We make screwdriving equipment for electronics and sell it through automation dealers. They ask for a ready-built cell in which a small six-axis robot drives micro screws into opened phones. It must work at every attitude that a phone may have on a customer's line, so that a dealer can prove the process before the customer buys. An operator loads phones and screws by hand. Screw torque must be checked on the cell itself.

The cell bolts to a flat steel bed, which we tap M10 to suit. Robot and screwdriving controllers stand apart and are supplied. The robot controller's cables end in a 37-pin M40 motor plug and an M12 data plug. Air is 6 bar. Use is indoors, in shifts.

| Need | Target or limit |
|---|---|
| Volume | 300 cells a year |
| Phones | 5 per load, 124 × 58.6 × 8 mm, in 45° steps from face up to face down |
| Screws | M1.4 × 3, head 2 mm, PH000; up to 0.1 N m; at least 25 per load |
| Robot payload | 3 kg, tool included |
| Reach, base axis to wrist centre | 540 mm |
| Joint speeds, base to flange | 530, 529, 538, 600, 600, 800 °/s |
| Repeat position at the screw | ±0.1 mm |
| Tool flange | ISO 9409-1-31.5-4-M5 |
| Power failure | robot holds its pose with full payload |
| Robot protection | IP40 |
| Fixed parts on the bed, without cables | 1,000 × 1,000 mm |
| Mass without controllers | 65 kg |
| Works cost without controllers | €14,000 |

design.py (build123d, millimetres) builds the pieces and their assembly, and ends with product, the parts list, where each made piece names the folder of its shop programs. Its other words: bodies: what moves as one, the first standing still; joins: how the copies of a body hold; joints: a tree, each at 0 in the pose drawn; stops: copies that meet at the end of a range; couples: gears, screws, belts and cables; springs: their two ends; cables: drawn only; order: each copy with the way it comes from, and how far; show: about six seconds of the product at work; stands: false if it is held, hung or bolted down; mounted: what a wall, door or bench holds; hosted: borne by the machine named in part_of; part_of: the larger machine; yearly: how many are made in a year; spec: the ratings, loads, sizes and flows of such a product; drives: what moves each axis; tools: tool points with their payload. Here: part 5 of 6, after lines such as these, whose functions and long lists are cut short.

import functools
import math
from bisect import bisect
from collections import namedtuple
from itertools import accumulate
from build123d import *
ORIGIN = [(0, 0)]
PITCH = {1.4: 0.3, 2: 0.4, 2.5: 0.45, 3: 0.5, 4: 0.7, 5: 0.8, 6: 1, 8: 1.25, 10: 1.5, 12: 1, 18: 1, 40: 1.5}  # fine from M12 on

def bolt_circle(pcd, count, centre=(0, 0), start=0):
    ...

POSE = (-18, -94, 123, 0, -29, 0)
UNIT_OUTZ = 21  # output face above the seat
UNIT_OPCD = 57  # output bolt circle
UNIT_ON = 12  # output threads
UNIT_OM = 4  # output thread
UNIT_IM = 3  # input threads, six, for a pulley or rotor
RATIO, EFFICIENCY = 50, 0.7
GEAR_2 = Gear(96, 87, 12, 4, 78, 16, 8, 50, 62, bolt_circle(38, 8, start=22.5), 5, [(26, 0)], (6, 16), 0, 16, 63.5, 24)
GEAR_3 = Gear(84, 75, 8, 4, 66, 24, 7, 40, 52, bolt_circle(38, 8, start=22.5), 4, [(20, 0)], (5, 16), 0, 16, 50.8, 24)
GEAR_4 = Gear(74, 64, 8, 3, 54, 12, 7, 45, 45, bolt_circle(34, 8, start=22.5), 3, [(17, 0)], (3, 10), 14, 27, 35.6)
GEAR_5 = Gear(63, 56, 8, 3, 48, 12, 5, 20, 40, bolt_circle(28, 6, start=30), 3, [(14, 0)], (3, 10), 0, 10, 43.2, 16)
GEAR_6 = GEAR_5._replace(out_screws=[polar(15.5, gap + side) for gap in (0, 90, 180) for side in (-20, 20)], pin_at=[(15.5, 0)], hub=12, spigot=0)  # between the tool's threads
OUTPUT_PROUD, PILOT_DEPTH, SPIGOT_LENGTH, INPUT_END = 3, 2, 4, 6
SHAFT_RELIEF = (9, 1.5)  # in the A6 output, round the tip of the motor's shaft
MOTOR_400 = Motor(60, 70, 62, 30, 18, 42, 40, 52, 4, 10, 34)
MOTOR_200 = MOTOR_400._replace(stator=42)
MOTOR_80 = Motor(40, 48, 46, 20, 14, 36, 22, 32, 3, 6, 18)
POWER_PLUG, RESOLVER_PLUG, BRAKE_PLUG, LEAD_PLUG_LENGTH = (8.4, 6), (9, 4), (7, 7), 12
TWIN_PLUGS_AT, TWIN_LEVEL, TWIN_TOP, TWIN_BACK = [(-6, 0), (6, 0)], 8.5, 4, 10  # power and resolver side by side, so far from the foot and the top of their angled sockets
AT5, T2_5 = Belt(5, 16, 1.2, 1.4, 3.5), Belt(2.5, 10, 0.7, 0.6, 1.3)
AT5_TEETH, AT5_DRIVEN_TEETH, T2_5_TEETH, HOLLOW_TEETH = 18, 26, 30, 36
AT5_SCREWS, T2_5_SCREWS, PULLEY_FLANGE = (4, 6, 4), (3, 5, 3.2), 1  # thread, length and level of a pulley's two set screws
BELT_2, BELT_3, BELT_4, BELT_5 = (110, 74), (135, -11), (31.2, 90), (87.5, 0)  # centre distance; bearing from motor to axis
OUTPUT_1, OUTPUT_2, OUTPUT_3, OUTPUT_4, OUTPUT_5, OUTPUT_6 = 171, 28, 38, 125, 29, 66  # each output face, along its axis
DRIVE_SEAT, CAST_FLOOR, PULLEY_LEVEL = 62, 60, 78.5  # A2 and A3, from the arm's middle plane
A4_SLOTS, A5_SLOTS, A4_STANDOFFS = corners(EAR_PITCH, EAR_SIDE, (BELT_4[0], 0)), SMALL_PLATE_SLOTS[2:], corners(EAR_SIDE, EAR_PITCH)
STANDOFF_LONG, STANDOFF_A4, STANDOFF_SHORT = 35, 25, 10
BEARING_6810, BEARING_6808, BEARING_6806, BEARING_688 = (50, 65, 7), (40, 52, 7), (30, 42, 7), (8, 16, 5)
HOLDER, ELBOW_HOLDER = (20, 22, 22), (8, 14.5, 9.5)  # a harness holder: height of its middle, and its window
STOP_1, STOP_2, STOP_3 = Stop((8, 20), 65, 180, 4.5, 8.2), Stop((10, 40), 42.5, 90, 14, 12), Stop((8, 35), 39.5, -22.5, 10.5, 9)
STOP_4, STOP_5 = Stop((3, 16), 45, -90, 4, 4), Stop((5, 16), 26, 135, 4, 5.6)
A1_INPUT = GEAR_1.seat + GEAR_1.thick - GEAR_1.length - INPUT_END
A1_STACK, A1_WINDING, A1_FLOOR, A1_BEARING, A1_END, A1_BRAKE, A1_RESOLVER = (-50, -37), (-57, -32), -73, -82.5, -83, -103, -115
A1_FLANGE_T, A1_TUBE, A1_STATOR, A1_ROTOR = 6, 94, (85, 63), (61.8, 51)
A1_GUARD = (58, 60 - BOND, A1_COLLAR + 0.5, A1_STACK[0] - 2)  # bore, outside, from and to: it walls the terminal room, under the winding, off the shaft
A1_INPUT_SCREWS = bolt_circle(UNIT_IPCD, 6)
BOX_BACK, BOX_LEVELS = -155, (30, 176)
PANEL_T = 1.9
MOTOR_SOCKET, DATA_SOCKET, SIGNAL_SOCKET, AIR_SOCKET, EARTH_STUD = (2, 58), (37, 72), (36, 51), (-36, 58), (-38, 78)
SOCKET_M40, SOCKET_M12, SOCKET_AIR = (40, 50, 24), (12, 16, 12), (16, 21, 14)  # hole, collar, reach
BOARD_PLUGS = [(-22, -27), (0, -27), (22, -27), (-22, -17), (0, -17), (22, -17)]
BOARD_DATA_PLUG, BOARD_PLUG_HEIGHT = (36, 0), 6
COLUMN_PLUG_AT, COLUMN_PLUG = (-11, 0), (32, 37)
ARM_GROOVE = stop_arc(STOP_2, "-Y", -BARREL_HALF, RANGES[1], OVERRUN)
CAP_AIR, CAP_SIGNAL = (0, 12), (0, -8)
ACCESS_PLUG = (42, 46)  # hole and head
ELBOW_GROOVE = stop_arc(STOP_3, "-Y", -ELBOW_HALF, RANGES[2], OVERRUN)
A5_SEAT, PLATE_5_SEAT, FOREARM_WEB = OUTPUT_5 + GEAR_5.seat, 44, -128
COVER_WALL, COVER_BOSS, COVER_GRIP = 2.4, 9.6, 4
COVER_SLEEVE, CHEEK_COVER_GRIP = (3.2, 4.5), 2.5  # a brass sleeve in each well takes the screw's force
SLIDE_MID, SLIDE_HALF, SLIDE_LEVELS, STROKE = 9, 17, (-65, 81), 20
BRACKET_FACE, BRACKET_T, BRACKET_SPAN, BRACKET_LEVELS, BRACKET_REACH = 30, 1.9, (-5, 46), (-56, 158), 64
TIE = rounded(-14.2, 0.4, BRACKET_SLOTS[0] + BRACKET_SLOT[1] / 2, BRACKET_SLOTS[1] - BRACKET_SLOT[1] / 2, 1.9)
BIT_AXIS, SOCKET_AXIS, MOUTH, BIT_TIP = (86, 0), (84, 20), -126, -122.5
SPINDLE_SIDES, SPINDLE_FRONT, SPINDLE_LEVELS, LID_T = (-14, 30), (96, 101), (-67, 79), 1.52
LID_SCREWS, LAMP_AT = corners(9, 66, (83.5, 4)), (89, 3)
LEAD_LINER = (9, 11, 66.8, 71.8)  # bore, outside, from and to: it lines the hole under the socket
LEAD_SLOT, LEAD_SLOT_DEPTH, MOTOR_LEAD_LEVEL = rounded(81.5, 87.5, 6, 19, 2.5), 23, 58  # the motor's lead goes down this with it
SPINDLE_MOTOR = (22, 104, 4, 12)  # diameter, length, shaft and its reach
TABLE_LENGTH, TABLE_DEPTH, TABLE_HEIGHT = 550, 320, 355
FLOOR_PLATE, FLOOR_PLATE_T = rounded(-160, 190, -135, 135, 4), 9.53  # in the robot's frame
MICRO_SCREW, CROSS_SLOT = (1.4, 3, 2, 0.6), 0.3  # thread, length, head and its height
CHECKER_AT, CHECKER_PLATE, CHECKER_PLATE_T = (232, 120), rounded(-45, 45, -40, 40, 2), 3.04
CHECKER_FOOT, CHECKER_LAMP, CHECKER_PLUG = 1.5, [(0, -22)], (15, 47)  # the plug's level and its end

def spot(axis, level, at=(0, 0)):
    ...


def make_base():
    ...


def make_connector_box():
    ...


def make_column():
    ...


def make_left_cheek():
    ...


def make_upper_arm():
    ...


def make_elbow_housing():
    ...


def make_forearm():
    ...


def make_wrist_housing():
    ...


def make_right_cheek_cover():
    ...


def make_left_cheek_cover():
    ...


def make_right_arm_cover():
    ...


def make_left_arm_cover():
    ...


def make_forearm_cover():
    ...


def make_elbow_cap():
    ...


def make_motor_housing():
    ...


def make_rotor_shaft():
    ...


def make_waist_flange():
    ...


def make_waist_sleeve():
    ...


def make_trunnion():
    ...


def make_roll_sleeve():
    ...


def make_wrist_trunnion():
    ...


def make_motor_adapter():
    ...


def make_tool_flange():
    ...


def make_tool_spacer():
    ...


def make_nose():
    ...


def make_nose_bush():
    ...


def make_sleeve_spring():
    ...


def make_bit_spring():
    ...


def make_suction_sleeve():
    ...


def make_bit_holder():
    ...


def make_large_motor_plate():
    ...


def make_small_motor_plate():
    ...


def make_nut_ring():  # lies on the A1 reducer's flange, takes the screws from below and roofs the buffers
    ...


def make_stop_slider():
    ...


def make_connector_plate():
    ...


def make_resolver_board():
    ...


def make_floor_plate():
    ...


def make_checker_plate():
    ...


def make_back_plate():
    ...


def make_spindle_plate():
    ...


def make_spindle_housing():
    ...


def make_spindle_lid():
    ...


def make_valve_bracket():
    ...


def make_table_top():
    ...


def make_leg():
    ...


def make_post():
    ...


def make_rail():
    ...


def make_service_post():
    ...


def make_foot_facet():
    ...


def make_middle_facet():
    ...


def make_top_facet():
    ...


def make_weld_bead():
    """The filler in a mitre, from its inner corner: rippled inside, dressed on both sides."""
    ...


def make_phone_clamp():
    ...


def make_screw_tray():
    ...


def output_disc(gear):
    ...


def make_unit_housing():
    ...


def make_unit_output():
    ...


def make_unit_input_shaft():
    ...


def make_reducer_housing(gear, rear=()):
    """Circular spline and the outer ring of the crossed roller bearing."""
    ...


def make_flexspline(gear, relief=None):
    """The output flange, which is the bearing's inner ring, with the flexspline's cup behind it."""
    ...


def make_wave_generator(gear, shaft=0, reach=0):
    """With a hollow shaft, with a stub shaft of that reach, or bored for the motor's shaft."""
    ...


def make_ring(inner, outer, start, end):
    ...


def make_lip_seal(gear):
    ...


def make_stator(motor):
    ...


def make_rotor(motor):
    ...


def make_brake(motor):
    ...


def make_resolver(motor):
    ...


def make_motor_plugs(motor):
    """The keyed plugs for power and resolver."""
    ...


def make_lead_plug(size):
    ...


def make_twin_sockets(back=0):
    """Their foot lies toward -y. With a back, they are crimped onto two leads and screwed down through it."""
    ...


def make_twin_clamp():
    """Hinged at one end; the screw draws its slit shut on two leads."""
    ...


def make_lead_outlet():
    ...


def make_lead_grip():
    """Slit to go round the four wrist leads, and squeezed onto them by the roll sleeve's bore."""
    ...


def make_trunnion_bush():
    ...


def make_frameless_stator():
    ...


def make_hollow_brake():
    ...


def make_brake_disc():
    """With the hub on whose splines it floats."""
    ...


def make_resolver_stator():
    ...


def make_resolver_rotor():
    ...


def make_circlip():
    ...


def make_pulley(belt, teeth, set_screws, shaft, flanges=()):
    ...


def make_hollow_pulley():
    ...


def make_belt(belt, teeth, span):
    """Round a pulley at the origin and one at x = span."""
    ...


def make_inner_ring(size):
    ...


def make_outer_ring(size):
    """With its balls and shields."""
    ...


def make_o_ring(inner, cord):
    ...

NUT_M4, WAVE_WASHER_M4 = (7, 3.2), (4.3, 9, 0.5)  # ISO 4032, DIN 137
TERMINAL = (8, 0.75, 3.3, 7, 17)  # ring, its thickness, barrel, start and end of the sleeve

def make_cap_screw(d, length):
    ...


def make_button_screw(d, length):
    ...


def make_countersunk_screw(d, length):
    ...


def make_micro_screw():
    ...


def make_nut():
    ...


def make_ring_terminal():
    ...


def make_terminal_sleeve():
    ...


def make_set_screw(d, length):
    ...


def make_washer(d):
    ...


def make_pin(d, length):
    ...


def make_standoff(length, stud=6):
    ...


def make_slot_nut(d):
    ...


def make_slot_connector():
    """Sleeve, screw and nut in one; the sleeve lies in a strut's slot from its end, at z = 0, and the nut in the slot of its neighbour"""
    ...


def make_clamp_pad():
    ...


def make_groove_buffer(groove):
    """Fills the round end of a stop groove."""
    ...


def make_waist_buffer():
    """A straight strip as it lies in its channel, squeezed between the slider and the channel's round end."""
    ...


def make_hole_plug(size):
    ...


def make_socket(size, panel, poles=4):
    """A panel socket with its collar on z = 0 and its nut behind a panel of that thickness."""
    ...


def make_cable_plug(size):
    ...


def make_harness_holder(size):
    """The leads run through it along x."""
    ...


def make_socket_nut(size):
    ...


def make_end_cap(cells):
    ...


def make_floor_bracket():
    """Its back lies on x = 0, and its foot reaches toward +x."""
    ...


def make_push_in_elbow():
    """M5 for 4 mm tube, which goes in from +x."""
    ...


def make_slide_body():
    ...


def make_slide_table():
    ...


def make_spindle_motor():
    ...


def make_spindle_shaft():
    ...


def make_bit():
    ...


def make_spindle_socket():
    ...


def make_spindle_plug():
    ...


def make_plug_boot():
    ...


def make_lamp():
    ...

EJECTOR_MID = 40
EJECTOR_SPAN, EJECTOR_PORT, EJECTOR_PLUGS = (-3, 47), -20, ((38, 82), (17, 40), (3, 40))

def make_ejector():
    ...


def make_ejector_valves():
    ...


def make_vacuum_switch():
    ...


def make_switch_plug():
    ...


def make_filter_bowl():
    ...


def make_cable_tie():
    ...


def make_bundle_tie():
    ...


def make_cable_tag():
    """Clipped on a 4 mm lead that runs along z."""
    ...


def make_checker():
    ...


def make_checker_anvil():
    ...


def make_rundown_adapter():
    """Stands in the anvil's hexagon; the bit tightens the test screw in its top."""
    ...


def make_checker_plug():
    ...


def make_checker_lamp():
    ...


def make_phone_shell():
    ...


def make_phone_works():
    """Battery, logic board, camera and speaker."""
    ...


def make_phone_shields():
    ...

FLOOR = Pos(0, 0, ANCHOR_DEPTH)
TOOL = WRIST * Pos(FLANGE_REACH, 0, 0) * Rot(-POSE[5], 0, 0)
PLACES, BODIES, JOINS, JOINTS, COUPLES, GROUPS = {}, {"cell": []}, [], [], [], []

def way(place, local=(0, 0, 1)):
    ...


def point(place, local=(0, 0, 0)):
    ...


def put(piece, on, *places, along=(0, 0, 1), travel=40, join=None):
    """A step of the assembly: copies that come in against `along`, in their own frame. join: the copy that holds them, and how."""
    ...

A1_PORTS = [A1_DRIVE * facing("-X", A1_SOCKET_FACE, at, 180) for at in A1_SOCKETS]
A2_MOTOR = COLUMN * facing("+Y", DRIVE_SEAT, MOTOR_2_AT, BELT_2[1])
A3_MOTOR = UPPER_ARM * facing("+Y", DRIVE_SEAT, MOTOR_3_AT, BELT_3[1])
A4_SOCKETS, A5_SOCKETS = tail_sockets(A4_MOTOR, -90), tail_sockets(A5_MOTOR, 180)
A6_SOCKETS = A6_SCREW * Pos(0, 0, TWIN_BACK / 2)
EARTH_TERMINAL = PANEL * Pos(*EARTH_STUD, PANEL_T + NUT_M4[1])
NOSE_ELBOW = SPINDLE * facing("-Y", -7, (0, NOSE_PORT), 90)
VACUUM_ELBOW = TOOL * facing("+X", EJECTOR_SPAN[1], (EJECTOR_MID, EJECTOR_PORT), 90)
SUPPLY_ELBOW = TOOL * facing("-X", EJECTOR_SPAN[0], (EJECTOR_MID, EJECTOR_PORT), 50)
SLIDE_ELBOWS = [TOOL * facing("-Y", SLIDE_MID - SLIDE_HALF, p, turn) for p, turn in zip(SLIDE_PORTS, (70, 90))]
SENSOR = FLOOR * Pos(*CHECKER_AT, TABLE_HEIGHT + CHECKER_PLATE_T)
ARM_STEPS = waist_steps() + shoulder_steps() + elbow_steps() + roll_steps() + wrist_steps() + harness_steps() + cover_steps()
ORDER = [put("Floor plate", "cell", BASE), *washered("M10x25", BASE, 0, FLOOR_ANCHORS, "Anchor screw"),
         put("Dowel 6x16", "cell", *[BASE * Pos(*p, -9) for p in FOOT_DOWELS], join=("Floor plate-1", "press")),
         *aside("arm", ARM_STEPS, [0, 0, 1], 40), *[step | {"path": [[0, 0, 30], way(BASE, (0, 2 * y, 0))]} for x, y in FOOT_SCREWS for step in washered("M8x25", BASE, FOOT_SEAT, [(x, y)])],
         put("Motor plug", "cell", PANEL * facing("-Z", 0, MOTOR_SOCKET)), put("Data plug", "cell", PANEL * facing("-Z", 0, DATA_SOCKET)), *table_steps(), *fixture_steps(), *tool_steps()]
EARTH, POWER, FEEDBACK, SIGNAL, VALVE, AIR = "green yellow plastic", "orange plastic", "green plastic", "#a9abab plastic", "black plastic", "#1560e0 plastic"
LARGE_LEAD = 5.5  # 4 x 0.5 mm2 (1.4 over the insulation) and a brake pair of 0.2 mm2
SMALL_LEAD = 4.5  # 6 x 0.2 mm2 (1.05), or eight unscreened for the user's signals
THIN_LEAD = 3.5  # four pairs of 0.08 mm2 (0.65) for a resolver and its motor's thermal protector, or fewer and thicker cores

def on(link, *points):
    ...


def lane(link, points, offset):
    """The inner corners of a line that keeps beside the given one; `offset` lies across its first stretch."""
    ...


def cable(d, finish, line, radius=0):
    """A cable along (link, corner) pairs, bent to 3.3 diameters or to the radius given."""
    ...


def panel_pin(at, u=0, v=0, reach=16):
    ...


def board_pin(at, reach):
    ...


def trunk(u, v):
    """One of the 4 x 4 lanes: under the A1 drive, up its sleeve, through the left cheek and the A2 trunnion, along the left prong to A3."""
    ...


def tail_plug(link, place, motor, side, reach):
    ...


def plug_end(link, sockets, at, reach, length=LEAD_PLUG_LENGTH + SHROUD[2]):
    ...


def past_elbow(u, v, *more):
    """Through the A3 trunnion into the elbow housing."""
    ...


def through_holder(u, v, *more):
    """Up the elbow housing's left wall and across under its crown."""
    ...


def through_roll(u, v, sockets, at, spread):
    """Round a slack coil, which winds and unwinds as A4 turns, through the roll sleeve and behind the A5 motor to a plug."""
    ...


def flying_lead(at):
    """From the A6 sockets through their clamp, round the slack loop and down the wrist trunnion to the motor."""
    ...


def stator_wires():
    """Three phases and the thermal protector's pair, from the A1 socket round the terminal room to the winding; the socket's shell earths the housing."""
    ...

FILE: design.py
def harness():
    power, resolver = TWIN_PLUGS_AT
    (u, v), a1_plug = BOARD_PLUGS[3], 3 * SOCKET_M12[2]
    leads = [cable(LARGE_LEAD, POWER, panel_pin(MOTOR_SOCKET, 6, -12, 34) + plug_end("cell", A1_PORTS[0], (-1.7, 0), 16, a1_plug)),
             cable(THIN_LEAD, FEEDBACK, board_pin((u + 5, v), 38) + plug_end("cell", A1_PORTS[0], (2.8, 0), 14, a1_plug)),  # the A1 thermal protector
             cable(THIN_LEAD, POWER, panel_pin(MOTOR_SOCKET, 0, -12, 22) + plug_end("cell", A1_PORTS[1], (0, 0), 34)),
             cable(THIN_LEAD, FEEDBACK, board_pin((u - 3, v), 38) + on("cell", (-82, -4, 48)) + plug_end("cell", A1_PORTS[2], (0, 0), 12)),
             cable(LARGE_LEAD, POWER, panel_pin(MOTOR_SOCKET, 12, -6) + trunk(1.5, 0.55)[:6] + tail_plug("column", A2_MOTOR, MOTOR_400, -1, 29)),
             cable(THIN_LEAD, FEEDBACK, board_pin(BOARD_PLUGS[5], 20) + trunk(1.5, 1.5)[:6] + tail_plug("column", A2_MOTOR, MOTOR_400, 1, 14)),
             cable(LARGE_LEAD, POWER, panel_pin(MOTOR_SOCKET, -6, -12) + trunk(1.5, -0.55)[:10] + tail_plug("upper arm", A3_MOTOR, MOTOR_200, -1, 42)),
             cable(THIN_LEAD, FEEDBACK, board_pin(BOARD_PLUGS[2], 28) + trunk(1.5, -1.5)[:10] + tail_plug("upper arm", A3_MOTOR, MOTOR_200, 1, 22)),
             cable(SMALL_LEAD, POWER, panel_pin(MOTOR_SOCKET, -12, 6) + through_holder(0.5, 0.5) + plug_end("elbow", A4_SOCKETS, power, 15)),
             cable(THIN_LEAD, FEEDBACK, board_pin(BOARD_PLUGS[4], 12) + through_holder(-0.5, 0.5, (-22, 23, 0)) + plug_end("elbow", A4_SOCKETS, resolver, 15)),
             cable(SMALL_LEAD, POWER, panel_pin(MOTOR_SOCKET, -12, 0) + through_roll(0.5, -0.5, A5_SOCKETS, power, 6)),
             cable(THIN_LEAD, FEEDBACK, board_pin(BOARD_PLUGS[1], 20) + through_roll(0.5, -1.5, A5_SOCKETS, resolver, 4.5)),
             cable(SMALL_LEAD, POWER, panel_pin(MOTOR_SOCKET, -12, -6) + through_roll(-0.5, -1.5, A6_SOCKETS, power, 2)),
             cable(THIN_LEAD, FEEDBACK, board_pin(BOARD_PLUGS[0], 14) + through_roll(-0.5, -0.5, A6_SOCKETS, resolver, -2.5)),
             cable(THIN_LEAD, POWER, flying_lead(power)), cable(THIN_LEAD, FEEDBACK, flying_lead(resolver)), *stator_wires(),
             cable(THIN_LEAD, SIGNAL, panel_pin(DATA_SOCKET, reach=26) + board_pin(BOARD_DATA_PLUG, 13)[::-1]),
             cable(SMALL_LEAD, SIGNAL, panel_pin(SIGNAL_SOCKET, reach=20) + on("cell", (-118, -20, 90)) + past_elbow(-0.5, 1.5, (-34, -21, -6), spot("X", -48, CAP_SIGNAL), spot("X", -56, CAP_SIGNAL)))]
    for v, (y, z) in zip((-1.2, -0.4, 0.4, 1.2), sorted(bolt_circle(6, 4, start=20), key=lambda p: p[1])):
        port = (CAP_AIR[0] + y, CAP_AIR[1] - z)
        leads.append(cable(3, AIR, panel_pin(AIR_SOCKET, y, z) + past_elbow(-1.45, v, (-22 - 2 * v, -32, 22 - 4 * v), spot("X", -44, port), spot("X", -56, port))))
    crimp = [("cell", Vector(point(EARTH_TERMINAL, (x, 0, TERMINAL[2] / 2)))) for x in (TERMINAL[4] + 8, TERMINAL[3] + 2)]
    return [*leads, cable(1.8, EARTH, panel_pin(MOTOR_SOCKET, 11, 7, 12) + on("cell", (BOX_BACK + 16, 13, EARTH_STUD[1])) + crimp)]


def tube_end(link, elbow, reach):
    return [(link, Vector(point(elbow, (17 + x, 0, 12)))) for x in (0, reach)]


def loop(u, v):
    return lane("tool", [(24, 28, 200), (24, 28, 240), (12, 24, 286), (-30, 8, 303), (-80, -24, 297), (-130, -56, 280)], (u, v, 0))


def bundle(u, v):
    """A lane of the tied bundle, which loops over the forearm and falls behind the table to the screwdriving controller."""
    fall = [(-118, 205, 755), (-170, 215, 620), (-225, 205, 400), (-262, 200, 130), (-380, 165, 16), (-560, 60, 30), (-650, 20, 10)]
    return loop(u, v) + [("cell", Vector(point(FLOOR, (x - u, y + v, z + u)))) for x, y, z in fall]


def tied(x, y, low):
    """Up the bracket's rear tab, under the two ties."""
    return on("tool", (x, y, low), (x, y, BRACKET_LEVELS[1] + 22))


NEAR, FAR = TIE[0][1] + 0.1, TIE[2][1] - 0.1
VALVE_LEADS = [on("tool", (x, EJECTOR_MID, top), (x, EJECTOR_MID, top + 14)) + tied(*place, 118) for (x, top), place in zip(EJECTOR_PLUGS, ((-1.6, NEAR), (-1.6, FAR), (-5.8, NEAR)))]


def dressing_steps():
    """A tag on each valve lead, and a tie on two stretches of the bundle's loop."""
    side, tags, ties = Vector(way(TOOL, (0, 1, 0))), [], []
    for (_, (_, start), (_, end), _), share in zip(VALVE_LEADS, (0.5, 0.3, 0.3)):
        tags.append(Plane(start + (end - start) * share, (end - start).cross(side).cross(end - start), end - start).location)
    middle, beside = ([at for _, at in loop(u, 0)] for u in (0, 1))
    for k in (0, 1):
        run = middle[k + 1] - middle[k]
        ties.append(Plane(middle[k] + run * (0.45, 0.62)[k], run.cross(beside[k] - middle[k]).cross(run), run).location)
    return [put("Cable tag", "tool", *tags, along=(1, 0, 0), travel=10), put("Bundle tie", "tool", *ties) | {"in_place": "tied"}]


def hoses():
    lines = [cable(8, SIGNAL, on("spindle", *[(*SOCKET_AXIS, SPINDLE_LEVELS[1] + z) for z in (68, 95)]) + bundle(7, 0), 38),
             cable(4, AIR, tube_end("tool", VACUUM_ELBOW, 16) + on("spindle", (100, 42, 16), (113, 4, 26), (96, -23, 0)) + tube_end("spindle", NOSE_ELBOW, 30)[::-1], 30),
             cable(4, AIR, tube_end("tool", SUPPLY_ELBOW, 45) + tied(-5.8, FAR, 95) + bundle(-4, 5), 30),
             cable(4, AIR, tube_end("tool", SLIDE_ELBOWS[0], 10) + on("tool", (47, -20, 97), (-12, 0, 97)) + tied(-12, FAR, 101) + bundle(-4, 0), 25),
             cable(4, AIR, tube_end("tool", SLIDE_ELBOWS[1], 19) + on("tool", (-12, -6, 102)) + tied(-12, NEAR, 106) + bundle(-4, -5), 25)]
    lines += [cable(4, VALVE, lead + bundle(0.5, v), 25) for lead, v in zip(VALVE_LEADS, (0, 5, -5))]
    (level, end), floor = CHECKER_PLUG, 3 - TABLE_HEIGHT - CHECKER_PLATE_T
    lines.append(cable(6, VALVE, [("cell", Vector(point(SENSOR, p))) for p in ((0, end, level), (0, end + 23, level), (70, 80, 0), (115, 80, -25), (135, 85, -120), (135, 90, floor), (120, 330, floor))]))
    socket, lamp = SPINDLE_LEVELS[1] - 6, SPINDLE_SIDES[1] - 5
    lines.append(cable(3, VALVE, on("spindle", (84.5, 21, socket), (84.5, 21, MOTOR_LEAD_LEVEL), (84.5, SPINDLE_MOTOR[0] / 2 - 0.1, MOTOR_LEAD_LEVEL))))
    for x, y in ((LAMP_AT[0] - 1.25, 21), (LAMP_AT[0] + 1.25, 20)):
        lines.append(cable(0.8, VALVE, on("spindle", (86, y, socket), (86, y, 60), (x, y, 40), (x, y, LAMP_AT[1]), (x, lamp, LAMP_AT[1]))))
    for d, size, (y, z) in ((18, SOCKET_M40, MOTOR_SOCKET), (7, SOCKET_M12, DATA_SOCKET)):  # to the controller's cabinet
        floor = d / 2 - FLOOR_PLATE_T
        lines.append(cable(d, "dark grey plastic", on("cell", (BOX_BACK - PANEL_T - 3 * size[2], y, z), (-330, y, z), (-560 - y, y, floor), (-570 - y, -160, floor)), 120))
    return lines


CABLES = harness() + hoses()
ORDER += dressing_steps()

# ================================================================ the taught points of one cycle
AT_TRAY = [(-18.04, -94.7, 124.4, 0, -29.7, 0), (-17.37, -95.05, 124.72, 0, -29.67, 0), (-16.69, -95.39, 125.02, -0.15, -29.64, 0.13)]
AT_PHONES = [(2.39, -95.67, 124.77, 3.19, -29.13, -2.78), (17.91, -85.33, 125.29, 3.86, -54.26, 40.11), (38.95, -85.7, 94.64, -87.12, 38.47, -176.64),
             (40.02, -84.32, 77.73, -84.14, 41.37, -143.73), (28.7, -86.99, 63.33, -57.79, 39.42, -129.2)]
IN_THE_CLEAR = (0, -94, 76, -28, 34, -147)  # keeps the tool and its hoses 30 off table and fixture
TURNED_AWAY = (-90, -94, 106, 0, -12, 0)  # while phones and screws are loaded; on its way there the tool passes 30 over the torque checker
SLEEVE_LANDS, SCREW_HOME = 3.8, 0.4  # on the slide; the screw's tip starts 0.3 inside the sleeve


def move(angles, seconds, feed=STROKE):
    return {"move": {**{f"A{k + 1}": round(a - b, 2) for k, (a, b) in enumerate(zip(angles, POSE))}, "feed": feed}, "seconds": seconds}


def one_screw(k, phone):
    """Sucks a screw out of the tray, carries it to that phone and drives it home."""
    via, (d, length, _, _) = [move(IN_THE_CLEAR, 0.3)] if phone else [], MICRO_SCREW
    land = {"feed": SCREW_HOME, "sleeve": round(SLEEVE_LANDS - SCREW_HOME, 1), "bit float": length + 0.1}
    home = {"bit float": 0.1, "bit": round(360 * (k + 1) * length / PITCH[d])}
    return [move(AT_TRAY[k], 0.3), move(AT_TRAY[k], 0.12, 0), move(AT_TRAY[k], 0.12), *via, move(AT_PHONES[phone], 0.3), move(AT_PHONES[phone], 0.12, SLEEVE_LANDS),
            {"move": land, "seconds": 0.06}, {"move": home, "seconds": 0.6, "steady": True}, {"move": {"feed": STROKE, "sleeve": 0}, "seconds": 0.12}, *via]


SHOW = [*one_screw(0, 0), *one_screw(1, 2), *one_screw(2, 4), move(POSE, 0.3), move((POSE[0], *TURNED_AWAY[1:]), 0.2), move(TURNED_AWAY, 0.4)]


# ================================================================ what the pieces are
CASTING, ALUMINIUM = "aluminium A356", "aluminium 6061-T6"
WHITE, WHITE_PLASTIC, ORANGE = "#f1f0ec paint", "#f1f0ec plastic", "#ee8a10 paint"
REDUCERS = {1: "strain wave reducer, hollow unit 25, 50 to 1, 39 N m, bore 29", 2: "strain wave reducer, high-torque unit 25 with input shaft and crossed roller bearing, 50 to 1, 72 N m mean",
            3: "strain wave reducer, high-torque unit 20 with input shaft and crossed roller bearing, 50 to 1, 44 N m mean", 4: "strain wave reducer, hollow unit 14, 50 to 1, 5.4 N m, bore 14, tapped cover",
            5: "strain wave reducer, flat unit 17 with input shaft and crossed roller bearing, 50 to 1, 11 N m", 6: "strain wave reducer, flat unit 17 with crossed roller bearing, 50 to 1, 11 N m"}
SERVOS = {"400 W": "AC servomotor, 60 frame, 400 W, 1.27 N m at 3000 rpm, 3.8 N m peak, to 6500 rpm, with 24 V brake of 1.6 N m, resolver and thermal protector",
          "200 W": "AC servomotor, 60 frame, 200 W, 0.64 N m at 3000 rpm, 1.9 N m peak, to 6500 rpm, with 24 V brake of 0.8 N m, resolver and thermal protector",
          "80 W": "AC servomotor, 40 frame, 80 W, 0.2 N m, to 7000 rpm, with 24 V brake of 0.32 N m, resolver and thermal protector"}
FRAMELESS = "frameless servomotor 85 x 13, bore 51, 400 W, 1.4 N m, wound for 4500 rpm on the servo link, with thermal protector"
HOLLOW_BRAKE, RING_RESOLVER = "spring-applied hollow brake 2 N m, 24 V, bore 48 with flat, 88 x 20", "frameless resolver 88 x 12, bore 48 with flat"
AIR_SLIDE = "pneumatic mini slide, cylinder 10 x 20, 47 N at 6 bar"
GEAR_MOTOR = "brushless planetary gear motor 22 mm with encoder, 24 V, 1000 rpm, 0.1 N m"
SPINDLE_CONNECTOR = "circular connector M16, 12 pins, socket with M12 stud and cable plug"
EJECTOR = "compact vacuum ejector with two 24 V valves, vacuum switch and filter"
RING_TERMINAL = "crimp ring terminal M4, red, 0.5-1.5 mm2"
TRANSDUCER, WORKPIECE = "static torque transducer 0.5 N m", "opened phone 124 x 58.6"


def made(folder, material, finish, **more):
    return {"folder": folder, "material": material, "finish": finish, **more}


def bought(name, material, finish, grams, **more):
    return {"bought": name, "material": material, "finish": finish, "grams": grams, **more}


def threads(d, axis, start, end, at=ORIGIN, male=False):
    return [{"male": male, "d": d, "pitch": PITCH.get(d, 1), "from": spot(axis, start, p), "to": spot(axis, end, p)} for p in at]


def micro_thread(top, length, male=False):
    return threads(MICRO_SCREW[0], "Z", top, top - length, male=male)


def output_threads(gear):
    return threads(gear.out_m, "Z", 0, output_disc(gear) - 1.5, gear.out_screws)


def input_threads(gear):
    return threads(3, "Z", gear.length + INPUT_END, gear.length + 0.3, bolt_circle(gear.hub - 6.5, 6))


def face_threads(motor):
    return threads(motor.m, "Z", 0, -8, bolt_circle(motor.pcd, 4, start=45))


def hub_threads(set_screws, shaft):
    d, length, level = set_screws
    return [thread for axis in "XY" for thread in threads(d, axis, shaft / 2, shaft / 2 + length + 1, [(0, level)])]


def all_of(*pieces):
    return [f"{piece}-{k + 1}" for piece in pieces for k in range(len(PLACES[piece]))]


def copies(piece, shape):
    return [place * shape for place in PLACES[piece]]


if __name__ == "__main__":
    assembly = Compound(children=[
        *copies("Base", make_base()),  # Base
        *copies("Connector box", make_connector_box()),  # Connector box
        *copies("Column", make_column()),  # Column
        *copies("Left cheek", make_left_cheek()),  # Left cheek
        *copies("Upper arm", make_upper_arm()),  # Upper arm
        *copies("Elbow housing", make_elbow_housing()),  # Elbow housing
        *copies("Forearm", make_forearm()),  # Forearm
        *copies("Wrist housing", make_wrist_housing()),  # Wrist housing
        *copies("Right cheek cover", make_right_cheek_cover()),  # Right cheek cover
        *copies("Left cheek cover", make_left_cheek_cover()),  # Left cheek cover
        *copies("Right arm cover", make_right_arm_cover()),  # Right arm cover
        *copies("Left arm cover", make_left_arm_cover()),  # Left arm cover
        *copies("Forearm cover", make_forearm_cover()),  # Forearm cover
        *copies("Elbow cap", make_elbow_cap()),  # Elbow cap
        *copies("Motor housing", make_motor_housing()),  # Motor housing
        *copies("Motor adapter", make_motor_adapter()),  # Motor adapter
        *copies("Tool spacer", make_tool_spacer()),  # Tool spacer
        *copies("Back plate", make_back_plate()),  # Back plate
        *copies("Spindle plate", make_spindle_plate()),  # Spindle plate
        *copies("Foot facet", make_foot_facet()),  # Foot facet
        *copies("Middle facet", make_middle_facet()),  # Middle facet
        *copies("Top facet", make_top_facet()),  # Top facet
        *copies("Phone clamp", make_phone_clamp()),  # Phone clamp
        *copies("Rotor shaft", make_rotor_shaft()),  # Rotor shaft
        *copies("Waist flange", make_waist_flange()),  # Waist flange
        *copies("Trunnion", make_trunnion()),  # Trunnion
        *copies("Wrist trunnion", make_wrist_trunnion()),  # Wrist trunnion
        *copies("Tool flange", make_tool_flange()),  # Tool flange
        *copies("Bit holder", make_bit_holder()),  # Bit holder
        *copies("Nose", make_nose()),  # Nose
        *copies("Suction sleeve", make_suction_sleeve()),  # Suction sleeve
        *copies("Waist sleeve", make_waist_sleeve()),  # Waist sleeve
        *copies("Roll sleeve", make_roll_sleeve()),  # Roll sleeve
        *copies("Screw tray", make_screw_tray()),  # Screw tray
        *copies("Large motor plate", make_large_motor_plate()),  # Large motor plate
        *copies("Small motor plate", make_small_motor_plate()),  # Small motor plate
        *copies("Connector plate", make_connector_plate()),  # Connector plate
        *copies("Floor plate", make_floor_plate()),  # Floor plate
        *copies("Checker plate", make_checker_plate()),  # Checker plate
        *copies("Resolver board", make_resolver_board()),  # Resolver board
        *copies("Spindle housing", make_spindle_housing()),  # Spindle housing
        *copies("Spindle lid", make_spindle_lid()),  # Spindle lid
        *copies("Valve bracket", make_valve_bracket()),  # Valve bracket
        *copies("Table top", make_table_top()),  # Table top
        *copies("Leg", make_leg()),  # Leg
        *copies("Post", make_post()),  # Post
        *copies("Rail", make_rail()),  # Rail
        *copies("Service post", make_service_post()),  # Service post
        *copies("Nose bush", make_nose_bush()),  # Nose bush
        *copies("Sleeve spring", make_sleeve_spring()),  # Sleeve spring
        *copies("Nut ring", make_nut_ring()),  # Nut ring
        *copies("Bit spring", make_bit_spring()),  # Bit spring
        *copies("Stop slider", make_stop_slider()),  # Stop slider
        *copies("A1 circular spline", make_unit_housing()),  # A1 circular spline
        *copies("A1 flexspline", make_unit_output()),  # A1 flexspline
        *copies("A1 wave generator", make_unit_input_shaft()),  # A1 wave generator
        *copies("A2 circular spline", make_reducer_housing(GEAR_2)),  # A2 circular spline
        *copies("A2 flexspline", make_flexspline(GEAR_2)),  # A2 flexspline
        *copies("A2 wave generator", make_wave_generator(GEAR_2, MOTOR_400.shaft, DRIVE_SEAT + MOTOR_400.reach - OUTPUT_2)),  # A2 wave generator
        *copies("A2 lip seal", make_lip_seal(GEAR_2)),  # A2 lip seal
        *copies("A3 circular spline", make_reducer_housing(GEAR_3)),  # A3 circular spline
        *copies("A3 flexspline", make_flexspline(GEAR_3)),  # A3 flexspline
        *copies("A3 wave generator", make_wave_generator(GEAR_3, MOTOR_200.shaft, DRIVE_SEAT + MOTOR_200.reach - OUTPUT_3)),  # A3 wave generator
        *copies("A3 lip seal", make_lip_seal(GEAR_3)),  # A3 lip seal
        *copies("A4 circular spline", make_reducer_housing(GEAR_4, rear=A4_STANDOFFS)),  # A4 circular spline
        *copies("A4 flexspline", make_flexspline(GEAR_4)),  # A4 flexspline
        *copies("A4 wave generator", make_wave_generator(GEAR_4)),  # A4 wave generator
        *copies("A4 lip seal", make_lip_seal(GEAR_4)),  # A4 lip seal
        *copies("A5 circular spline", make_reducer_housing(GEAR_5)),  # A5 circular spline
        *copies("A5 flexspline", make_flexspline(GEAR_5)),  # A5 flexspline
        *copies("A5 wave generator", make_wave_generator(GEAR_5, MOTOR_80.shaft, PLATE_5_SEAT + MOTOR_80.reach - OUTPUT_5)),  # A5 wave generator
        *copies("A5 lip seal", make_lip_seal(GEAR_5)),  # A5 lip seal
        *copies("A6 circular spline", make_reducer_housing(GEAR_6)),  # A6 circular spline
        *copies("A6 flexspline", make_flexspline(GEAR_6, SHAFT_RELIEF)),  # A6 flexspline
        *copies("A6 wave generator", make_wave_generator(GEAR_6, MOTOR_80.shaft)),  # A6 wave generator
        *copies("A6 lip seal", make_lip_seal(GEAR_6)),  # A6 lip seal
        *copies("400 W motor stator", make_stator(MOTOR_400)),  # 400 W motor stator
        *copies("400 W motor rotor", make_rotor(MOTOR_400)),  # 400 W motor rotor
        *copies("400 W motor brake", make_brake(MOTOR_400)),  # 400 W motor brake
        *copies("400 W motor resolver", make_resolver(MOTOR_400)),  # 400 W motor resolver
        *copies("400 W motor plugs", make_motor_plugs(MOTOR_400)),  # 400 W motor plugs
        *copies("200 W motor stator", make_stator(MOTOR_200)),  # 200 W motor stator
        *copies("200 W motor rotor", make_rotor(MOTOR_200)),  # 200 W motor rotor
        *copies("200 W motor brake", make_brake(MOTOR_200)),  # 200 W motor brake
        *copies("200 W motor resolver", make_resolver(MOTOR_200)),  # 200 W motor resolver
        *copies("200 W motor plugs", make_motor_plugs(MOTOR_200)),  # 200 W motor plugs
        *copies("80 W motor stator", make_stator(MOTOR_80)),  # 80 W motor stator
        *copies("80 W motor rotor", make_rotor(MOTOR_80)),  # 80 W motor rotor
        *copies("80 W motor brake", make_brake(MOTOR_80)),  # 80 W motor brake
        *copies("80 W motor resolver", make_resolver(MOTOR_80)),  # 80 W motor resolver
        *copies("80 W motor sockets", make_twin_sockets()),  # 80 W motor sockets
        *copies("80 W motor outlet", make_lead_outlet()),  # 80 W motor outlet
        *copies("A6 sockets", make_twin_sockets(TWIN_BACK)),  # A6 sockets
        *copies("Power plug", make_lead_plug(POWER_PLUG)),  # Power plug
        *copies("Resolver plug", make_lead_plug(RESOLVER_PLUG)),  # Resolver plug
        *copies("Brake plug", make_lead_plug(BRAKE_PLUG)),  # Brake plug
        *copies("A1 stator", make_frameless_stator()),  # A1 stator
        *copies("A1 rotor", make_ring(A1_ROTOR[1], A1_ROTOR[0], *A1_STACK)),  # A1 rotor
        *copies("A1 brake", make_hollow_brake()),  # A1 brake
        *copies("A1 brake disc", make_brake_disc()),  # A1 brake disc
        *copies("A1 resolver stator", make_resolver_stator()),  # A1 resolver stator
        *copies("A1 resolver rotor", make_resolver_rotor()),  # A1 resolver rotor
        *copies("Circlip 48", make_circlip()),  # Circlip 48
        *copies("Pulley AT5", make_pulley(AT5, AT5_TEETH, AT5_SCREWS, MOTOR_400.shaft, (0, 1))),  # Pulley AT5
        *copies("Driven pulley AT5", make_pulley(AT5, AT5_DRIVEN_TEETH, AT5_SCREWS, MOTOR_400.shaft)),  # Driven pulley AT5
        *copies("Pulley T2.5", make_pulley(T2_5, T2_5_TEETH, T2_5_SCREWS, MOTOR_80.shaft, (0,))),  # Pulley T2.5
        *copies("Driven pulley T2.5", make_pulley(T2_5, T2_5_TEETH, T2_5_SCREWS, MOTOR_80.shaft, (1,))),  # Driven pulley T2.5
        *copies("Hollow pulley", make_hollow_pulley()),  # Hollow pulley
        *copies("A2 belt", make_belt(AT5, (AT5_TEETH, AT5_DRIVEN_TEETH), BELT_2[0])),  # A2 belt
        *copies("A3 belt", make_belt(AT5, (AT5_TEETH, AT5_DRIVEN_TEETH), BELT_3[0])),  # A3 belt
        *copies("A4 belt", make_belt(T2_5, (T2_5_TEETH, HOLLOW_TEETH), BELT_4[0])),  # A4 belt
        *copies("A5 belt", make_belt(T2_5, (T2_5_TEETH, T2_5_TEETH), BELT_5[0])),  # A5 belt
        *copies("Bearing 6810 outer ring", make_outer_ring(BEARING_6810)),  # Bearing 6810 outer ring
        *copies("Bearing 6810 inner ring", make_inner_ring(BEARING_6810)),  # Bearing 6810 inner ring
        *copies("Bearing 6808 outer ring", make_outer_ring(BEARING_6808)),  # Bearing 6808 outer ring
        *copies("Bearing 6808 inner ring", make_inner_ring(BEARING_6808)),  # Bearing 6808 inner ring
        *copies("Bearing 6806 outer ring", make_outer_ring(BEARING_6806)),  # Bearing 6806 outer ring
        *copies("Bearing 6806 inner ring", make_inner_ring(BEARING_6806)),  # Bearing 6806 inner ring
        *copies("Bearing 688 outer ring", make_outer_ring(BEARING_688)),  # Bearing 688 outer ring
        *copies("Bearing 688 inner ring", make_inner_ring(BEARING_688)),  # Bearing 688 inner ring
        *copies("O-ring 90", make_o_ring(90, 1.5)),  # O-ring 90
        *copies("O-ring 48", make_o_ring(48, 1)),  # O-ring 48
        *copies("Stop pin 8x20", make_pin(*STOP_1.pin)),  # Stop pin 8x20
        *copies("Stop pin 10x40", make_pin(*STOP_2.pin)),  # Stop pin 10x40
        *copies("Stop pin 8x35", make_pin(*STOP_3.pin)),  # Stop pin 8x35
        *copies("Stop pin 3x16", make_pin(*STOP_4.pin)),  # Stop pin 3x16
        *copies("Stop pin 5x16", make_pin(*STOP_5.pin)),  # Stop pin 5x16
        *copies("Waist buffer", make_waist_buffer()),  # Waist buffer
        *copies("Shoulder buffer", make_groove_buffer(ARM_GROOVE)),  # Shoulder buffer
        *copies("Elbow buffer", make_groove_buffer(ELBOW_GROOVE)),  # Elbow buffer
        *copies("Clamp pad", make_clamp_pad()),  # Clamp pad
        *copies("Lead bush", make_ring(*LEAD_LINER)),  # Lead bush
        *copies("Micro screw", make_micro_screw()),  # Micro screw
        *copies("Earth terminal", make_ring_terminal()),  # Earth terminal
        *copies("Terminal sleeve", make_terminal_sleeve()),  # Terminal sleeve
        *copies("Nut M4", make_nut()),  # Nut M4

        *copies("Wave washer M4", make_ring(*WAVE_WASHER_M4[:2], 0, WAVE_WASHER_M4[2])),  # Wave washer M4
        *copies("Column plug", make_hole_plug(COLUMN_PLUG)),  # Column plug
        *copies("Forearm plug", make_hole_plug(ACCESS_PLUG)),  # Forearm plug
        *copies("Belt window plug", make_hole_plug(ACCESS_PLUG)),  # Belt window plug
        *copies("Cover sleeve 4", make_ring(*COVER_SLEEVE, 0, COVER_GRIP)),  # Cover sleeve 4
        *copies("Cover sleeve 2.5", make_ring(*COVER_SLEEVE, 0, CHEEK_COVER_GRIP)),  # Cover sleeve 2.5
        *copies("A1 motor socket", make_socket(SOCKET_M12, PANEL_T, 6)),  # A1 motor socket
        *copies("A1 motor plug", make_cable_plug(SOCKET_M12)),  # A1 motor plug
        *copies("Harness holder", make_harness_holder(HOLDER)),  # Harness holder
        *copies("Elbow holder", make_harness_holder(ELBOW_HOLDER)),  # Elbow holder
        *copies("Lead grip", make_lead_grip()),  # Lead grip
        *copies("Twin clamp", make_twin_clamp()),  # Twin clamp
        *copies("Trunnion bush", make_trunnion_bush()),  # Trunnion bush
        *copies("Lead guard", make_ring(*A1_GUARD)),  # Lead guard
        *copies("Motor plug", make_cable_plug(SOCKET_M40)),  # Motor plug
        *copies("Data plug", make_cable_plug(SOCKET_M12)),  # Data plug
        *copies("Standoff 35", make_standoff(STANDOFF_LONG)),  # Standoff 35
        *copies("Standoff 25", make_standoff(STANDOFF_A4)),  # Standoff 25
        *copies("Standoff 6", make_standoff(6, 10)),  # Standoff 6
        *copies("Board spacer", make_standoff(STANDOFF_SHORT, 0)),  # Board spacer
        *copies("Motor socket", make_socket(SOCKET_M40, PANEL_T)),  # Motor socket
        *copies("Motor socket nut", make_socket_nut(SOCKET_M40)),  # Motor socket nut
        *copies("Data socket", make_socket(SOCKET_M12, PANEL_T)),  # Data socket
        *copies("Data socket nut", make_socket_nut(SOCKET_M12)),  # Data socket nut
        *copies("Signal socket", make_socket(SOCKET_M12, PANEL_T)),  # Signal socket
        *copies("Signal socket nut", make_socket_nut(SOCKET_M12)),  # Signal socket nut
        *copies("Air coupling", make_socket(SOCKET_AIR, PANEL_T)),  # Air coupling
        *copies("Air coupling nut", make_socket_nut(SOCKET_AIR)),  # Air coupling nut
        *copies("Slide body", make_slide_body()),  # Slide body
        *copies("Slide table", make_slide_table()),  # Slide table
        *copies("Spindle motor", make_spindle_motor()),  # Spindle motor
        *copies("Spindle motor shaft", make_spindle_shaft()),  # Spindle motor shaft
        *copies("Bit", make_bit()),  # Bit
        *copies("Spindle socket", make_spindle_socket()),  # Spindle socket
        *copies("Spindle plug", make_spindle_plug()),  # Spindle plug
        *copies("Plug boot", make_plug_boot()),  # Plug boot
        *copies("Lamp", make_lamp()),  # Lamp
        *copies("Ejector", make_ejector()),  # Ejector
        *copies("Ejector valves", make_ejector_valves()),  # Ejector valves
        *copies("Vacuum switch", make_vacuum_switch()),  # Vacuum switch
        *copies("Switch plug", make_switch_plug()),  # Switch plug
        *copies("Filter bowl", make_filter_bowl()),  # Filter bowl
        *copies("White elbow", make_push_in_elbow()),  # White elbow
        *copies("Black elbow", make_push_in_elbow()),  # Black elbow
        *copies("Cable tie", make_cable_tie()),  # Cable tie
        *copies("Bundle tie", make_bundle_tie()),  # Bundle tie
        *copies("Cable tag", make_cable_tag()),  # Cable tag
        *copies("Torque checker", make_checker()),  # Torque checker
        *copies("Checker anvil", make_checker_anvil()),  # Checker anvil
        *copies("Checker lamp", make_checker_lamp()),  # Checker lamp
        *copies("Checker plug", make_checker_plug()),  # Checker plug
        *copies("Checker foot", make_ring(3.2, 8, 0, CHECKER_FOOT)),  # Checker foot
        *copies("Rundown adapter", make_rundown_adapter()),  # Rundown adapter
        *copies("Test screw", make_micro_screw()),  # Test screw
        *copies("Phone shell", make_phone_shell()),  # Phone shell
        *copies("Phone works", make_phone_works()),  # Phone works
        *copies("Phone shields", make_phone_shields()),  # Phone shields
        *copies("Weld bead", make_weld_bead()),  # Weld bead
        *copies("Post cap", make_end_cap(1)),  # Post cap
        *copies("Table cap", make_end_cap(4)),  # Table cap
        *copies("Floor bracket", make_floor_bracket()),  # Floor bracket
        *copies("Slot nut M6", make_slot_nut(6)),  # Slot nut M6
        *copies("Slot nut M8", make_slot_nut(8)),  # Slot nut M8
        *copies("Slot connector", make_slot_connector()),  # Slot connector
        *copies("Anchor screw M10x25", make_cap_screw(10, 25)),  # Anchor screw M10x25
        *copies("Button screw M3x6", make_button_screw(3, 6)),  # Button screw M3x6
        *copies("Button screw M3x8", make_button_screw(3, 8)),  # Button screw M3x8
        *copies("Button screw M3x12", make_button_screw(3, 12)),  # Button screw M3x12
        *copies("Button screw M3x20", make_button_screw(3, 20)),  # Button screw M3x20
        *copies("Button screw M5x6", make_button_screw(5, 6)),  # Button screw M5x6
        *copies("Button screw M8x16", make_button_screw(8, 16)),  # Button screw M8x16
        *copies("Button screw M8x20", make_button_screw(8, 20)),  # Button screw M8x20
        *copies("Countersunk screw M2x6", make_countersunk_screw(2, 6)),  # Countersunk screw M2x6
        *copies("Dowel 3x10", make_pin(3, 10)),  # Dowel 3x10
        *copies("Dowel 4x12", make_pin(4, 12)),  # Dowel 4x12
        *copies("Dowel 5x16", make_pin(5, 16)),  # Dowel 5x16
        *copies("Dowel 5x24", make_pin(5, 24)),  # Dowel 5x24
        *copies("Dowel 6x16", make_pin(6, 16)),  # Dowel 6x16
        *copies("Screw M3x8", make_cap_screw(3, 8)),  # Screw M3x8
        *copies("Screw M3x10", make_cap_screw(3, 10)),  # Screw M3x10
        *copies("Screw M3x12", make_cap_screw(3, 12)),  # Screw M3x12
        *copies("Screw M3x14", make_cap_screw(3, 14)),  # Screw M3x14
        *copies("Screw M3x20", make_cap_screw(3, 20)),  # Screw M3x20
        *copies("Screw M3x25", make_cap_screw(3, 25)),  # Screw M3x25
        *copies("Screw M3x30", make_cap_screw(3, 30)),  # Screw M3x30
        *copies("Screw M3x35", make_cap_screw(3, 35)),  # Screw M3x35
        *copies("Screw M3x40", make_cap_screw(3, 40)),  # Screw M3x40
        *copies("Screw M4x10", make_cap_screw(4, 10)),  # Screw M4x10
        *copies("Screw M4x12", make_cap_screw(4, 12)),  # Screw M4x12
        *copies("Screw M4x14", make_cap_screw(4, 14)),  # Screw M4x14
        *copies("Screw M4x16", make_cap_screw(4, 16)),  # Screw M4x16
        *copies("Screw M4x20", make_cap_screw(4, 20)),  # Screw M4x20
        *copies("Screw M4x30", make_cap_screw(4, 30)),  # Screw M4x30
        *copies("Screw M4x80", make_cap_screw(4, 80)),  # Screw M4x80
        *copies("Screw M5x12", make_cap_screw(5, 12)),  # Screw M5x12
        *copies("Screw M5x16", make_cap_screw(5, 16)),  # Screw M5x16
        *copies("Screw M5x20", make_cap_screw(5, 20)),  # Screw M5x20
        *copies("Screw M5x25", make_cap_screw(5, 25)),  # Screw M5x25
        *copies("Screw M6x16", make_cap_screw(6, 16)),  # Screw M6x16
        *copies("Screw M6x20", make_cap_screw(6, 20)),  # Screw M6x20
        *copies("Screw M6x35", make_cap_screw(6, 35)),  # Screw M6x35
        *copies("Screw M8x25", make_cap_screw(8, 25)),  # Screw M8x25
        *copies("Screw M8x30", make_cap_screw(8, 30)),  # Screw M8x30
        *copies("Set screw M3x3", make_set_screw(3, 3)),  # Set screw M3x3
        *copies("Set screw M3x5", make_set_screw(3, 5)),  # Set screw M3x5
        *copies("Set screw M4x6", make_set_screw(4, 6)),  # Set screw M4x6
        *copies("Set screw M2.5x3", make_set_screw(2.5, 3)),  # Set screw M2.5x3
        *copies("Washer M6", make_washer(6)),  # Washer M6
        *copies("Washer M8", make_washer(8)),  # Washer M8
        *copies("Washer M10", make_washer(10)),  # Washer M10
    ])

# A2 and A3 are rated at what their motors give without pause, up to 3000 rpm. No peak is above its reducer's limit, nor is the A2 or A3 brake (116 and 58 N m).
ARM_GEARING = AT5_DRIVEN_TEETH / AT5_TEETH * RATIO * EFFICIENCY
AXIS_DRIVES = [("A1 stator-1", "A1 rotor-1", 39, 98), ("400 W motor stator-1", "400 W motor rotor-1", int(1.27 * ARM_GEARING), 127), ("200 W motor stator-1", "200 W motor rotor-1", int(0.64 * ARM_GEARING), 73),
               *[(f"80 W motor stator-{k}", f"80 W motor rotor-{k}", 5.4, 18) for k in (1, 2, 3)]]
product = {
    "name": "KUKA KR 3 R540 six-axis robot in a micro-screwdriving cell",
    "yearly": 300,
    "pieces": {
        "Base": made("base", CASTING, WHITE),
        "Connector box": made("connector_box", CASTING, WHITE),
        "Column": made("column", CASTING, WHITE),
        "Left cheek": made("left_cheek", CASTING, WHITE),
        "Upper arm": made("upper_arm", CASTING, WHITE),
        "Elbow housing": made("elbow_housing", CASTING, WHITE),
        "Forearm": made("forearm", CASTING, WHITE),
        "Wrist housing": made("wrist_housing", CASTING, WHITE),
        "Right cheek cover": made("right_cheek_cover", "ABS", WHITE_PLASTIC),
        "Left cheek cover": made("left_cheek_cover", "ABS", WHITE_PLASTIC),
        "Right arm cover": made("right_arm_cover", "ABS", WHITE_PLASTIC),
        "Left arm cover": made("left_arm_cover", "ABS", WHITE_PLASTIC),
        "Forearm cover": made("forearm_cover", "ABS", WHITE_PLASTIC),
        "Elbow cap": made("elbow_cap", "ABS", WHITE_PLASTIC),
        "Motor housing": made("motor_housing", ALUMINIUM, "aluminium"),
        "Motor adapter": made("motor_adapter", ALUMINIUM, "aluminium"),
        "Tool spacer": made("tool_spacer", ALUMINIUM, "aluminium"),
        "Back plate": made("back_plate", ALUMINIUM, "aluminium"),
        "Spindle plate": made("spindle_plate", ALUMINIUM, "aluminium"),
        "Foot facet": made("foot_facet", ALUMINIUM, "aluminium"),
        "Middle facet": made("middle_facet", ALUMINIUM, "aluminium"),
        "Top facet": made("top_facet", ALUMINIUM, "aluminium"),
        "Phone clamp": made("phone_clamp", ALUMINIUM, "aluminium"),
        "Rotor shaft": made("rotor_shaft", "steel C45", "blackened steel"),
        "Waist flange": made("waist_flange", "steel C45", "blackened steel"),
        "Trunnion": made("trunnion", "steel C45", "blackened steel"),
        "Wrist trunnion": made("wrist_trunnion", "steel C45", "blackened steel"),
        "Tool flange": made("tool_flange", "stainless steel 303", "stainless steel"),
        "Bit holder": made("bit_holder", "stainless steel 303", "stainless steel"),
        "Nose": made("nose", "stainless steel 303", "stainless steel", threads=threads(18, "Z", -60, -65, male=True)),
        "Suction sleeve": made("suction_sleeve", "stainless steel 303", "stainless steel"),
        "Waist sleeve": made("waist_sleeve", "acetal (POM)", "white plastic"),
        "Roll sleeve": made("roll_sleeve", ALUMINIUM, "dark grey paint"),
        "Screw tray": made("screw_tray", "acetal (POM)", "#2b2b2e plastic"),
        "Large motor plate": made("large_motor_plate", "mild steel S235", "zinc steel"),
        "Small motor plate": made("small_motor_plate", "mild steel S235", "zinc steel"),
        "Connector plate": made("connector_plate", "mild steel S235", "zinc steel"),
        "Floor plate": made("floor_plate", "mild steel S235", "zinc steel"),
        "Checker plate": made("checker_plate", "stainless steel 304", "stainless steel"),
        "Resolver board": made("resolver_board", "FR4", "green"),
        "Spindle housing": made("spindle_housing", ALUMINIUM, ORANGE, threads=threads(18, "Z", SPINDLE_LEVELS[0], SPINDLE_LEVELS[0] + 8, [BIT_AXIS])),
        "Spindle lid": made("spindle_lid", "aluminium 5052-H32", ORANGE),
        "Valve bracket": made("valve_bracket", "structural steel S355", "#d9dbdc paint"),
        "Table top": made("table_top", "aluminium 6063-T6", "aluminium"),
        "Leg": made("leg", "aluminium 6063-T6", "aluminium"),
        "Post": made("post", "aluminium 6063-T6", "aluminium"),
        "Rail": made("rail", "aluminium 6063-T6", "aluminium"),
        "Service post": made("service_post", "aluminium 6063-T6", "aluminium"),
        "Nose bush": made("nose_bush", "brass C360", "brass"),
        "Sleeve spring": made("sleeve_spring", "spring steel", "bright steel"),
        "Nut ring": made("nut_ring", "mild steel S235", "zinc steel"),
        "Bit spring": made("bit_spring", "spring steel", "bright steel"),
        "Stop slider": made("stop_slider", "steel C45", "blackened steel"),
        "A1 circular spline": bought(REDUCERS[1], "alloy steel", "blackened steel", 1428),
        "A1 flexspline": bought(REDUCERS[1], "bearing steel", "bright steel", 420, threads=threads(UNIT_OM, "Z", UNIT_OUTZ, UNIT_OUTZ - 1.5 * UNIT_OM, bolt_circle(UNIT_OPCD, UNIT_ON))),
        "A1 wave generator": bought(REDUCERS[1], "alloy steel", "bright steel", 200, threads=threads(UNIT_IM, "Z", A1_INPUT, A1_INPUT + 1.5 * UNIT_IM, A1_INPUT_SCREWS)),
        "A2 circular spline": bought(REDUCERS[2], "alloy steel", "blackened steel", 1100),
        "A2 flexspline": bought(REDUCERS[2], "alloy steel", "bright steel", 330, threads=output_threads(GEAR_2)),
        "A2 wave generator": bought(REDUCERS[2], "bearing steel", "bright steel", 140),
        "A2 lip seal": bought(REDUCERS[2], "rubber NBR", "black rubber", 3),
        "A3 circular spline": bought(REDUCERS[3], "alloy steel", "blackened steel", 700),
        "A3 flexspline": bought(REDUCERS[3], "alloy steel", "bright steel", 220, threads=output_threads(GEAR_3)),
        "A3 wave generator": bought(REDUCERS[3], "bearing steel", "bright steel", 90),
        "A3 lip seal": bought(REDUCERS[3], "rubber NBR", "black rubber", 3),
        "A4 circular spline": bought(REDUCERS[4], "alloy steel", "blackened steel", 480, threads=threads(3, "Z", GEAR_4.length, GEAR_4.length - 8, A4_STANDOFFS)),
        "A4 flexspline": bought(REDUCERS[4], "alloy steel", "bright steel", 150, threads=output_threads(GEAR_4)),
        "A4 wave generator": bought(REDUCERS[4], "bearing steel", "bright steel", 70, threads=input_threads(GEAR_4)),
        "A4 lip seal": bought(REDUCERS[4], "rubber NBR", "black rubber", 1.5),
        "A5 circular spline": bought(REDUCERS[5], "alloy steel", "blackened steel", 165),
        "A5 flexspline": bought(REDUCERS[5], "alloy steel", "bright steel", 120, threads=output_threads(GEAR_5)),
        "A5 wave generator": bought(REDUCERS[5], "bearing steel", "bright steel", 70),
        "A5 lip seal": bought(REDUCERS[5], "rubber NBR", "black rubber", 1.5),
        "A6 circular spline": bought(REDUCERS[6], "alloy steel", "blackened steel", 165),
        "A6 flexspline": bought(REDUCERS[6], "alloy steel", "bright steel", 120, threads=output_threads(GEAR_6)),
        "A6 wave generator": bought(REDUCERS[6], "bearing steel", "bright steel", 65),
        "A6 lip seal": bought(REDUCERS[6], "rubber NBR", "black rubber", 1.5),
        "400 W motor stator": bought(SERVOS["400 W"], "steel", "black paint", 900, threads=face_threads(MOTOR_400)),
        "400 W motor rotor": bought(SERVOS["400 W"], "steel", "bright steel", 290),
        "400 W motor brake": bought(SERVOS["400 W"], "steel", "dark grey paint", 400),
        "400 W motor resolver": bought(SERVOS["400 W"], "steel", "black paint", 90),
        "400 W motor plugs": bought(SERVOS["400 W"], "PA6", "orange plastic", 15),
        "200 W motor stator": bought(SERVOS["200 W"], "steel", "black paint", 610, threads=face_threads(MOTOR_200)),
        "200 W motor rotor": bought(SERVOS["200 W"], "steel", "bright steel", 220),
        "200 W motor brake": bought(SERVOS["200 W"], "steel", "dark grey paint", 400),
        "200 W motor resolver": bought(SERVOS["200 W"], "steel", "black paint", 90),
        "200 W motor plugs": bought(SERVOS["200 W"], "PA6", "orange plastic", 15),
        "80 W motor stator": bought(SERVOS["80 W"], "steel", "black paint", 294, threads=face_threads(MOTOR_80)),
        "80 W motor rotor": bought(SERVOS["80 W"], "steel", "bright steel", 85),
        "80 W motor brake": bought(SERVOS["80 W"], "steel", "dark grey paint", 130),
        "80 W motor resolver": bought(SERVOS["80 W"], "steel", "black paint", 45),
        "80 W motor sockets": bought(SERVOS["80 W"], "PA6", "black plastic", 1),
        "80 W motor outlet": bought(SERVOS["80 W"], "PA6", "black plastic", 0.4),
        "A6 sockets": bought("twin crimp socket with cord grips and a screw hole, keyed: 6 poles for 400 V, 3 A, and 10 poles for 50 V", "PA6", "black plastic", 4),
        "Power plug": bought("crimp plug, 2.5 mm pitch, 6 poles in chambers of their own, keyed, latching, 400 V, 3 A", "PA6", "orange plastic", 1),
        "Resolver plug": bought("crimp plug, 1.5 mm pitch, 10 poles, keyed, latching, 50 V, 1 A", "PA6", "green plastic", 0.7),
        "Brake plug": bought("crimp plug, 3 mm pitch, 2 poles, keyed, latching, 50 V, 5 A", "PA6", "black plastic", 0.8),
        "A1 stator": bought(FRAMELESS, "laminated steel and copper", "copper", 330),
        "A1 rotor": bought(FRAMELESS, "steel with magnets", "nickel", 120),
        "A1 brake": bought(HOLLOW_BRAKE, "steel", "zinc steel", 480),
        "A1 brake disc": bought(HOLLOW_BRAKE, "steel", "blackened steel", 90),
        "A1 resolver stator": bought(RING_RESOLVER, "laminated steel and copper", "steel", 220),
        "A1 resolver rotor": bought(RING_RESOLVER, "laminated steel and copper", "copper", 65),
        "Circlip 48": bought("shaft circlip DIN 471 48 x 1.75, groove 45.5 x 1.85", "spring steel", "blackened spring steel", 8, flexible=True),
        "Pulley AT5": bought("timing pulley AT5, 18 teeth, 16 mm belt, bore 10, 19 long, flanged", "aluminium 6061", "aluminium", 24, threads=hub_threads(AT5_SCREWS, MOTOR_400.shaft)),
        "Driven pulley AT5": bought("timing pulley AT5, 26 teeth, 16 mm belt, bore 10, 19 long", "aluminium 6061", "aluminium", 54, threads=hub_threads(AT5_SCREWS, MOTOR_400.shaft)),
        "Pulley T2.5": bought("timing pulley T2.5, 30 teeth, 10 mm belt, bore 6, inner flange", "aluminium 6061", "aluminium", 13, threads=hub_threads(T2_5_SCREWS, MOTOR_80.shaft)),
        "Driven pulley T2.5": bought("timing pulley T2.5, 30 teeth, 10 mm belt, bore 6, outer flange", "aluminium 6061", "aluminium", 13, threads=hub_threads(T2_5_SCREWS, MOTOR_80.shaft)),
        "Hollow pulley": bought("timing pulley T2.5, 36 teeth, 10 mm belt, flange hub, bore 15", "aluminium 6061", "aluminium", 21),
        "A2 belt": bought("timing belt AT5, 16 wide, endless, 330 long, 66 teeth", "rubber", "black rubber", 17, flexible=True),
        "A3 belt": bought("timing belt AT5, 16 wide, endless, 380 long, 76 teeth", "rubber", "black rubber", 20, flexible=True),
        "A4 belt": bought("timing belt T2.5, 10 wide, endless, 145 long, 58 teeth", "rubber", "black rubber", 2, flexible=True),
        "A5 belt": bought("timing belt T2.5, 10 wide, endless, 250 long, 100 teeth", "rubber", "black rubber", 3.5, flexible=True),
        "Bearing 6810 outer ring": bought("thin section bearing 50 x 65 x 7, radial, 6.1 kN", "bearing steel", "ground steel", 30),
        "Bearing 6810 inner ring": bought("thin section bearing 50 x 65 x 7, radial, 6.1 kN", "bearing steel", "ground steel", 21),
        "Bearing 6808 outer ring": bought("thin section bearing 40 x 52 x 7, radial, 3.4 kN", "bearing steel", "ground steel", 20),
        "Bearing 6808 inner ring": bought("thin section bearing 40 x 52 x 7, radial, 3.4 kN", "bearing steel", "ground steel", 13),
        "Bearing 6806 outer ring": bought("thin section bearing 30 x 42 x 7, radial, 2.9 kN", "bearing steel", "ground steel", 16),
        "Bearing 6806 inner ring": bought("thin section bearing 30 x 42 x 7, radial, 2.9 kN", "bearing steel", "ground steel", 10),
        "Bearing 688 outer ring": {"bought": "BEARING 688"},
        "Bearing 688 inner ring": {"bought": "BEARING 688"},
        "O-ring 90": {"bought": "ORING 90x1.5"},
        "O-ring 48": {"bought": "ORING 48x1"},
        "Stop pin 8x20": bought("hardened dowel pin 8 m6 x 20, steel, ISO 8734", "hardened steel, 60 HRC", "ground steel", 7.9),
        "Stop pin 10x40": bought("hardened dowel pin 10 m6 x 40, steel, ISO 8734", "hardened steel, 60 HRC", "ground steel", 24.6),
        "Stop pin 8x35": bought("hardened dowel pin 8 m6 x 35, steel, ISO 8734", "hardened steel, 60 HRC", "ground steel", 13.8),
        "Stop pin 3x16": bought("hardened dowel pin 3 m6 x 16, steel, ISO 8734", "hardened steel, 60 HRC", "ground steel", 0.9),
        "Stop pin 5x16": bought("hardened dowel pin 5 m6 x 16, steel, ISO 8734", "hardened steel, 60 HRC", "ground steel", 2.5),
        "Waist buffer": bought("polyurethane strip 14 x 12, 95 Shore A, cut to 165", "polyurethane rubber", "black rubber", 33, flexible=True),
        "Shoulder buffer": bought("half-round polyurethane cord 12, 95 Shore A, cut to 13.5", "polyurethane rubber", "black rubber", 0.9),
        "Elbow buffer": bought("half-round polyurethane cord 9, 95 Shore A, cut to 10", "polyurethane rubber", "black rubber", 0.4),
        "Clamp pad": bought("self-adhesive firm sponge strip 5 x 3, cut to 20", "EPDM foam", "black rubber", 0.1),
        "Lead bush": bought("silicone insulating sleeve 9 x 11, 5 long", "silicone", "black rubber", 0.2),
        "Micro screw": bought("precision screw M1.4 x 3, head 2, cross recess", "steel", "nickel", 0.05, prop=True),
